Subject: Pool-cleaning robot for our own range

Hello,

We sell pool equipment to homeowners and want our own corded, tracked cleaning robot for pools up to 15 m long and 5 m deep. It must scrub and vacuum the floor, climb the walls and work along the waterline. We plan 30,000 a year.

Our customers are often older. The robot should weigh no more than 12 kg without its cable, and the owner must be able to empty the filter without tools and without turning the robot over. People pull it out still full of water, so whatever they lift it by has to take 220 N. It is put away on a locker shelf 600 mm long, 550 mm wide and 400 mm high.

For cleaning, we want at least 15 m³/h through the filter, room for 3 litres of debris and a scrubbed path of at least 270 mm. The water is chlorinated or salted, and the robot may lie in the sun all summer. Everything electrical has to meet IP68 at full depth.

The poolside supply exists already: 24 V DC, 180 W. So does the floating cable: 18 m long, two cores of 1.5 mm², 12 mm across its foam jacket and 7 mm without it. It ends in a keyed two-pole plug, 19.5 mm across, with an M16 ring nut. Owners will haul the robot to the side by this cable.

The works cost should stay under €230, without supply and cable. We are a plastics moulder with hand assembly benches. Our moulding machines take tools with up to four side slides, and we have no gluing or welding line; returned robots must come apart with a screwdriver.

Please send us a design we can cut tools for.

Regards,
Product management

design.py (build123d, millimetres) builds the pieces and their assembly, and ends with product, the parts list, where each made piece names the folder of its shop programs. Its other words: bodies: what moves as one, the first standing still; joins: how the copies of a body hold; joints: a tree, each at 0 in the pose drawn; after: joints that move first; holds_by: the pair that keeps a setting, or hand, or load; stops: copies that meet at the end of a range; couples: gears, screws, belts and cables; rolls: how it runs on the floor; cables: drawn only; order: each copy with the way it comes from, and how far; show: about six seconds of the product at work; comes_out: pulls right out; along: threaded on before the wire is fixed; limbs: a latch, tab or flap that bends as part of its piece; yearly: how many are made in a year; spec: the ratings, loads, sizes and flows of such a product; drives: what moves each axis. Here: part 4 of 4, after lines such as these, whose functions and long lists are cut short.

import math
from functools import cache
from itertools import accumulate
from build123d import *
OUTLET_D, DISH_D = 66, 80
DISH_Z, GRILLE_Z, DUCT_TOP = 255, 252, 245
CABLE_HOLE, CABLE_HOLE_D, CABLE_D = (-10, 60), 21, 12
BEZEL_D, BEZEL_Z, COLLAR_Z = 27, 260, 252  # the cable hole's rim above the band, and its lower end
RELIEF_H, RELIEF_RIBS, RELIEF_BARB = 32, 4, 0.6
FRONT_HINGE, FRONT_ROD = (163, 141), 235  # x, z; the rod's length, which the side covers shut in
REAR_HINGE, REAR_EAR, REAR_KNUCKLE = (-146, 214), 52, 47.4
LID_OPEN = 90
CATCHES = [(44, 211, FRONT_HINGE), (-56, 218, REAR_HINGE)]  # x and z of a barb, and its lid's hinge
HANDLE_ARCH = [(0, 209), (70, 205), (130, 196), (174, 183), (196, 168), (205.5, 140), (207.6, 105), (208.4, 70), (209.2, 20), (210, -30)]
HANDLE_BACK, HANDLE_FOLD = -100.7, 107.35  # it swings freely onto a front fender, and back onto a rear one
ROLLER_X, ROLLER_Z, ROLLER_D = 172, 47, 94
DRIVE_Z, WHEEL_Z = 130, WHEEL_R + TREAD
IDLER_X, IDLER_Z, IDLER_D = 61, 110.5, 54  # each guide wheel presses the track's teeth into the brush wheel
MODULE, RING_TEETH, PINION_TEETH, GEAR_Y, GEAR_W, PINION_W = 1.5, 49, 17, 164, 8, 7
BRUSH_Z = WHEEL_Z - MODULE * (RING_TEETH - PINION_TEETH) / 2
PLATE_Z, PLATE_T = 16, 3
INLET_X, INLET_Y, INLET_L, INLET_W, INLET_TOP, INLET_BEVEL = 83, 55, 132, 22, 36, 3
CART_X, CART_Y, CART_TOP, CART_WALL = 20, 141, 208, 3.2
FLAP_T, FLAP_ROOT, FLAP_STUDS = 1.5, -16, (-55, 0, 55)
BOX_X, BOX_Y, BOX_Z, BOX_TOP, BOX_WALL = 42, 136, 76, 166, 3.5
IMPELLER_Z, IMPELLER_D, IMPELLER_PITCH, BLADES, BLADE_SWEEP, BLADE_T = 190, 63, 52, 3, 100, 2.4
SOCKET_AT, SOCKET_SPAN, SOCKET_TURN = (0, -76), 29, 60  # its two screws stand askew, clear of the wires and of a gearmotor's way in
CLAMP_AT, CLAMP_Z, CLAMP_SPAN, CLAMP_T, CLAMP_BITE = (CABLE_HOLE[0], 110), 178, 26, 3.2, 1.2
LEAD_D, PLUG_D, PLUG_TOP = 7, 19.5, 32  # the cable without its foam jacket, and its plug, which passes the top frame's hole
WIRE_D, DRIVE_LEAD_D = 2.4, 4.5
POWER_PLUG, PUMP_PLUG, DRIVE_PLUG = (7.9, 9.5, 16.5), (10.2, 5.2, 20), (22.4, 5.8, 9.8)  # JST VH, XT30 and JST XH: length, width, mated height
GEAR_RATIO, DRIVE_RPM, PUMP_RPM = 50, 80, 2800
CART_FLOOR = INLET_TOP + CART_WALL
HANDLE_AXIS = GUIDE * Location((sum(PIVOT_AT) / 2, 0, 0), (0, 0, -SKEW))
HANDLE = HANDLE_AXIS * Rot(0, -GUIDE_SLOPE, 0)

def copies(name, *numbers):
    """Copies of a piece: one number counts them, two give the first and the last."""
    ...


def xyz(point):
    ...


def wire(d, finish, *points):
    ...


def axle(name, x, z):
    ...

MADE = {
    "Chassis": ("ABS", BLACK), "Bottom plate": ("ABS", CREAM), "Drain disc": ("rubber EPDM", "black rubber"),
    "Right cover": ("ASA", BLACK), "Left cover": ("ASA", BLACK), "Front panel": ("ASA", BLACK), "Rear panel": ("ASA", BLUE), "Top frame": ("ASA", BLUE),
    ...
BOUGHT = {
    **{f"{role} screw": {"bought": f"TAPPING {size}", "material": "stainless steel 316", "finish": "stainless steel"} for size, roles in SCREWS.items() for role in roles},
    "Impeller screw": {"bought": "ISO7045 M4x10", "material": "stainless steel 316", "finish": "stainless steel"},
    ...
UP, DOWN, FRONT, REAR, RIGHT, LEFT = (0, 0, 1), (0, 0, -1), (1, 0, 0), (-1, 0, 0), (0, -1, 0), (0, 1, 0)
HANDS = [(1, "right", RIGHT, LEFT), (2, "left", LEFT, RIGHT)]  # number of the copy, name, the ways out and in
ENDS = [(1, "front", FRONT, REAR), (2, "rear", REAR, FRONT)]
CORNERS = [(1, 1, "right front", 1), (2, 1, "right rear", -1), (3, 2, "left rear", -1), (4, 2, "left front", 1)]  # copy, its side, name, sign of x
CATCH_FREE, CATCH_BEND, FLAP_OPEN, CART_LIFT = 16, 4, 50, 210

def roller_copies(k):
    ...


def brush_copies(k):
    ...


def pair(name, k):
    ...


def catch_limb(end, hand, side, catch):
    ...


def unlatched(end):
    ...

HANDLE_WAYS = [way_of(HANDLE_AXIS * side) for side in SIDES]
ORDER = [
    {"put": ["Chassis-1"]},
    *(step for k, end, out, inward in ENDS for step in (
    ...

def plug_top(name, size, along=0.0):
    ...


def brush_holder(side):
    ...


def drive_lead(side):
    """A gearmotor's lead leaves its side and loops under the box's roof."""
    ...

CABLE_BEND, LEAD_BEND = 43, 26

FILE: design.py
CABLES = [
    wire(CABLE_D, "blue rubber", ((*CABLE_HOLE, BEZEL_Z + RELIEF_H + 10), DOWN), ((*CABLE_HOLE, CLAMP_Z + CABLE_BEND), DOWN),
         ((CABLE_HOLE[0], CABLE_HOLE[1] + CABLE_BEND, CLAMP_Z), LEFT), ((CLAMP_AT[0], CLAMP_AT[1] + 8, CLAMP_Z), LEFT)),
    wire(LEAD_D, "blue rubber", ((CLAMP_AT[0], CLAMP_AT[1] + 8, CLAMP_Z), LEFT), ((CLAMP_AT[0] + LEAD_BEND, CLAMP_AT[1] + 8 + LEAD_BEND, CLAMP_Z), FRONT),
         ((CLAMP_AT[0] + 2 * LEAD_BEND, CLAMP_AT[1] + 8, CLAMP_Z), RIGHT), ((45, 55, 198), (0, -1, 0.45)), ((45, 0, 219), (0, -1, 0.2)),
         ((15.5, -55, BOX_TOP + PLUG_TOP + LEAD_BEND), (-0.6, -0.8, 0)), ((*SOCKET_AT, BOX_TOP + PLUG_TOP), DOWN)),
    *(wire(WIRE_D, colour, ((5, SOCKET_AT[1] + s * 2, BOX_TOP - 10), (0.85, 0, -0.5)), ((30, -86 + s * 2, 134), (0.15, -0.4, -0.9)), ((32, -76 + s * 2, 97 + s * 1.5), (0, 0.85, -0.5)), ((34.8, -25, 108 + s * 1.5), (0, 0.9, 0.4)),
           ((34.8, 0, 114 + s * 1.5), LEFT), ((30, 35 + s * 2, 114 + s * 1.5), (-0.4, 0.9, -0.15)), plug_top("J1", POWER_PLUG, s * 2)) for s, colour in ((1, "red rubber"), (-1, "black rubber"))),
    wire(WIRE_D, "red rubber", brush_holder(1), ((21.5, 30, 140), UP), ((29, 46, 157), (0.2, 1, 0)), ((32, 66, 157), LEFT), ((32, 80, 141), DOWN), plug_top("J2", PUMP_PLUG, -2.5)),
    wire(WIRE_D, "black rubber", brush_holder(-1), ((-21, -30, 138), UP), ((0, -34.2, 157), FRONT), ((24.2, -24.2, 157), (0.7, 0.7, 0)), ((34.2, 0, 154), (0, 1, -0.15)), ((34, 68, 152), LEFT), ((34, 86, 136), DOWN),
         plug_top("J2", PUMP_PLUG, 2.5)),
    wire(DRIVE_LEAD_D, "grey rubber", *drive_lead(-1), ((-32, -108, 128), DOWN), ((-33, -72, 94), LEFT), ((-34.9, 4, 94), LEFT), ((-29, 42, 111), (0.15, 1, 0)), plug_top("J3", DRIVE_PLUG)),
    wire(DRIVE_LEAD_D, "grey rubber", *drive_lead(1), ((-32, 108, 157), LEFT), ((-32, 126, 139), DOWN), plug_top("J4", DRIVE_PLUG)),
]

product = {
    "name": "Robotic pool cleaner",
    "yearly": 30000,
    "pieces": {**{name: {"folder": name.lower().replace(" ", "_"), "material": material, "finish": finish} for name, (material, finish) in MADE.items()}, **BOUGHT},
    "bodies": {
        "chassis": ["Chassis-1"],
        **{f"{hand} drive": [f"Gearmotor shaft-{k}", f"Drive pulley-{k}", f"Drive bearing outer ring-{k}"] for k, hand, _, _ in HANDS},
        **{f"{hand} brush wheel": [f"Brush wheel-{k}"] for k, hand, _, _ in HANDS},
        **{f"{hand} brush": brush_copies(k) for k, hand, _, _ in HANDS},
        **{f"{corner} roller": roller_copies(k) for k, _, corner, _ in CORNERS},
        **{f"{corner} guide wheel": [f"Guide wheel-{k}", f"Guide bearing outer ring-{k}"] for k, _, corner, _ in CORNERS},
        "impeller": ["Pump shaft-1", "Impeller-1", "Impeller screw-1"],
        "handle": ["Handle-1", "Right handle cover-1", "Left handle cover-1", "Right float-1", "Left float-1", *copies("Handle screw", 2)],
        **{f"{end} lid": [f"{end.capitalize()} lid-1"] for _, end, _, _ in ENDS},
        **{f"{end} cartridge": [f"Cartridge-{k}", f"Inlet flap-{k}", *(copy for name in ("Filter panel", "Filter mesh", "Panel strap", "Strap screw") for copy in pair(name, k))] for k, end, _, _ in ENDS},
    },
    "joins": [
        # Grooved pins, crush ribs and stretched soft pieces grip by themselves. Plain presses only hold pieces together for fitting: keys turn them and shoulders shut them in.
        ["Desiccant-1", "Box lid-1", "press"],
        *([seal, seat, "press"] for seal, seat in zip(copies("Lip seal", 3), ("Motor box-1", "Motor box-1", "Pump nose-1"))),
        ["Strain relief-1", "Top frame-1", "snap"], *([f"{hand.capitalize()} handle cover-1", "Handle-1", "press"] for _, hand, _, _ in HANDS),
        *([plug, "Control board-1", "solder"] for plug in ("Supply plug-1", "Pump plug-1", *copies("Drive plug", 2))),
        *(join for k in (1, 2) for join in (
            [f"Drain disc-{k}", "Bottom plate-1", "snap"], [f"Inlet flap-{k}", f"Cartridge-{k}", "snap"], [f"Centre pin-{k}", f"Centre support-{k}", "press"],
            [f"Drive bearing outer ring-{k}", f"Drive pulley-{k}", "press"], [f"End float-{k}", "Chassis-1", "press"],
            [f"Pivot nut-{k}", f"Pivot shoe-{k}", "press"],
            *([copy, f"Brush core-{k}", "press"] for copy in brush_copies(k)[1:]))),
        *(join for k in (1, 2, 3, 4) for join in (
            [f"Guide bearing outer ring-{k}", f"Guide wheel-{k}", "press"], [f"Axle pin-{k}", "Chassis-1", "press"],
            [f"Foam block-{k}", "Chassis-1", "press"], [f"Filter panel-{k}", f"Filter mesh-{k}", "overmould"],
            *([copy, f"Roller tube-{k}", "press"] for copy in roller_copies(k)[1:-1]), [f"Pulley flange-{k}", f"End pulley-{k}", "snap"])),
    ],
    "joints": [
        *(axle(f"{hand} {name}", 0, z) for _, hand, _, _ in HANDS for name, z in (("drive", DRIVE_Z), ("brush wheel", WHEEL_Z), ("brush", BRUSH_Z))),
        *(axle(f"{corner} {name}", sign * x, z) for _, _, corner, sign in CORNERS for name, x, z in (("roller", ROLLER_X, ROLLER_Z), ("guide wheel", IDLER_X, IDLER_Z))),
        {"name": "impeller", "type": "hinge", "on": "chassis", "moves": "impeller", "at": [0, 0, IMPELLER_Z], "axis": [0, 0, 1]},
        {"name": "handle", "type": "hinge", "on": "chassis", "moves": "handle", "at": xyz(HANDLE_AXIS.position), "axis": HANDLE_WAYS[1], "range": [HANDLE_BACK, HANDLE_FOLD], "holds_by": "posed"},  # in water its floats hold it up
        *({**axle(f"{end} lid", *hinge), "axis": [0, out[0], 0], "range": [0, LID_OPEN], "after": unlatched(end), "holds_by": "hand"}
          for (_, end, out, _), hinge in zip(ENDS, (FRONT_HINGE, REAR_HINGE))),
        *({"name": f"{end} cartridge", "type": "slide", "on": "chassis", "moves": f"{end} cartridge", "at": [out[0] * INLET_X, 0, CART_TOP], "axis": [0, 0, 1], "range": [0, CART_LIFT], "comes_out": True,
           "holds_by": "hand", "after": {**unlatched(end), f"{end} lid": LID_OPEN, "handle": HANDLE_FOLD * (k - 1)}} for k, end, out, _ in ENDS),
    ],
    "stops": [
        {"joint": "handle", "at": HANDLE_BACK, "between": ["Handle-1", "Left cover-1"]}, {"joint": "handle", "at": HANDLE_FOLD, "between": ["Handle-1", "Right cover-1"]},
        {"joint": "front lid", "at": LID_OPEN, "between": ["Front lid-1", "Front panel-1"]}, {"joint": "rear lid", "at": LID_OPEN, "between": ["Rear lid-1", "Top frame-1"]},
        *({"joint": f"{end} cartridge", "at": 0, "between": [f"Cartridge-{k}", "Bottom plate-1"]} for k, end, _, _ in ENDS),
    ],
    "couples": [
        *({"follows": f"{corner} roller", "drive": f"{HANDS[side - 1][1]} drive", "between": [f"End pulley-{k}", f"Drive pulley-{side}"], "belt": f"Track-{side}"} for k, side, corner, _ in CORNERS),
        *({"follows": f"{corner} guide wheel", "drive": f"{HANDS[side - 1][1]} drive", "between": [f"Guide wheel-{k}", f"Drive pulley-{side}"], "belt": f"Track-{side}", "crossed": True} for k, side, corner, _ in CORNERS),
        *({"follows": f"{hand} brush wheel", "drive": f"{hand} drive", "between": [f"Brush wheel-{k}", f"Drive pulley-{k}"], "belt": f"Track-{k}"} for k, hand, _, _ in HANDS),
        *({"follows": f"{hand} brush", "drive": f"{hand} brush wheel", "ratio": RING_TEETH / PINION_TEETH, "between": [f"Brush pinion-{k}", f"Brush wheel-{k}"]} for k, hand, _, _ in HANDS),
    ],
    "limbs": [
        *(catch_limb(end, hand, out[1], catch) for (_, end, _, _), catch in zip(ENDS, CATCHES) for _, hand, out, _ in HANDS),
        *({"name": f"{end} flap", "of": f"Inlet flap-{k}", "box": [[FLAP_ROOT + 4, -INLET_L, -1], [INLET_W, INLET_L, FLAP_T + 1]],
           "at": [out[0] * (INLET_X + FLAP_ROOT + 4), out[0] * INLET_Y, CART_FLOOR + FLAP_T], "axis": [0, -out[0], 0], "range": [0, FLAP_OPEN]} for k, end, out, _ in ENDS),
    ],
    "rolls": {"along": [1, 0, 0], "wheels": [[f"{corner} roller", f"Climbing ring-{k}"] for k, _, corner, _ in CORNERS], "driven_by": "right front roller"},
    "drives": [
        *({"joint": f"{hand} drive", "by": [f"Gearmotor-{k}", f"Gearmotor shaft-{k}"], "rated": 2.5, "peak": 5, "speed": 6 * DRIVE_RPM} for k, hand, _, _ in HANDS),
        {"joint": "impeller", "by": ["Pump motor-1", "Pump shaft-1"], "rated": 0.3, "peak": 0.8, "speed": 6 * PUMP_RPM},
    ],
    # Supply: 24 V DC, 7.5 A (180 W), from the poolside unit, which shuts off on overload; its button cuts the whole robot. All plugs are keyed.
    # 24 V rail: floating cable (2 x 1.5 mm2), lead plug and box socket (13 A), red and black wires, J1 (10 A). Rated load: 4.9 + 2 x 1.25 + 0.05 = 7.45 A.
    # Pump motor, 4.9 A rated and 12 A peak, with its own thermal cut-out: switch Q1 with shunt and freewheel diode, J2 (15 A), two wires of 1.5 mm2.
    # Right and left gearmotor, 1.25 A rated and 2.5 A peak: bridges U6 and U7, J3 and J4, one lead each with three phases, three Hall signals, 5 V and ground.
    # The peaks flow at low speed and low duty, in the motors' own loops; the controller reads the three shunts and holds the rail's sum under 7.5 A.
    # Fuse F1, 3.15 A, guards the bridges, the surge diode and the rails of 5 V, 1 A (U1, for 42 V in: Hall sensors, gate driver) and 3.3 V, 0.1 A (U2: controller, gyroscope).
    "cables": CABLES,
    "order": ORDER,
    "show": [
        {"move": {"impeller": 720, "front flap": FLAP_OPEN, "rear flap": FLAP_OPEN}, "seconds": 0.6},
        {"move": {"impeller": 3600, "right drive": 720, "left drive": 720}, "seconds": 2, "steady": True},
        {"move": {"impeller": 5040, "right drive": 240, "left drive": 240}, "seconds": 1.2, "steady": True},
        {"move": {"front flap": 0, "rear flap": 0, "handle": HANDLE_FOLD, **unlatched("rear")}, "seconds": 0.9},
        {"move": {"rear lid": LID_OPEN}, "seconds": 0.7},
        {"move": {"rear cartridge": CART_LIFT}, "seconds": 1},
    ],
    "spec": {
        "grams": 10600, "volts": 24, "watts": 180, "ip": 68,  # 180 W is the supply's rating; the robot cruises on about 150
        "loads": [{"on": "Handle-1", "newtons": 220, "way": list(UP), "at": xyz((HANDLE * Pos(-10, 0, HANDLE_ARCH[0][1])).position)}],  # lifted while still flooded
        "flows": [{"of": "water", "bar": 0.05, "in": [out[0] * INLET_X, out[0] * INLET_Y, PLATE_Z + 4], "out": [0, OUTLET_D / 2 - 6, DUCT_TOP], "open": {f"{end} flap": FLAP_OPEN}, "bore": 15} for _, end, out, _ in ENDS],
    },
}
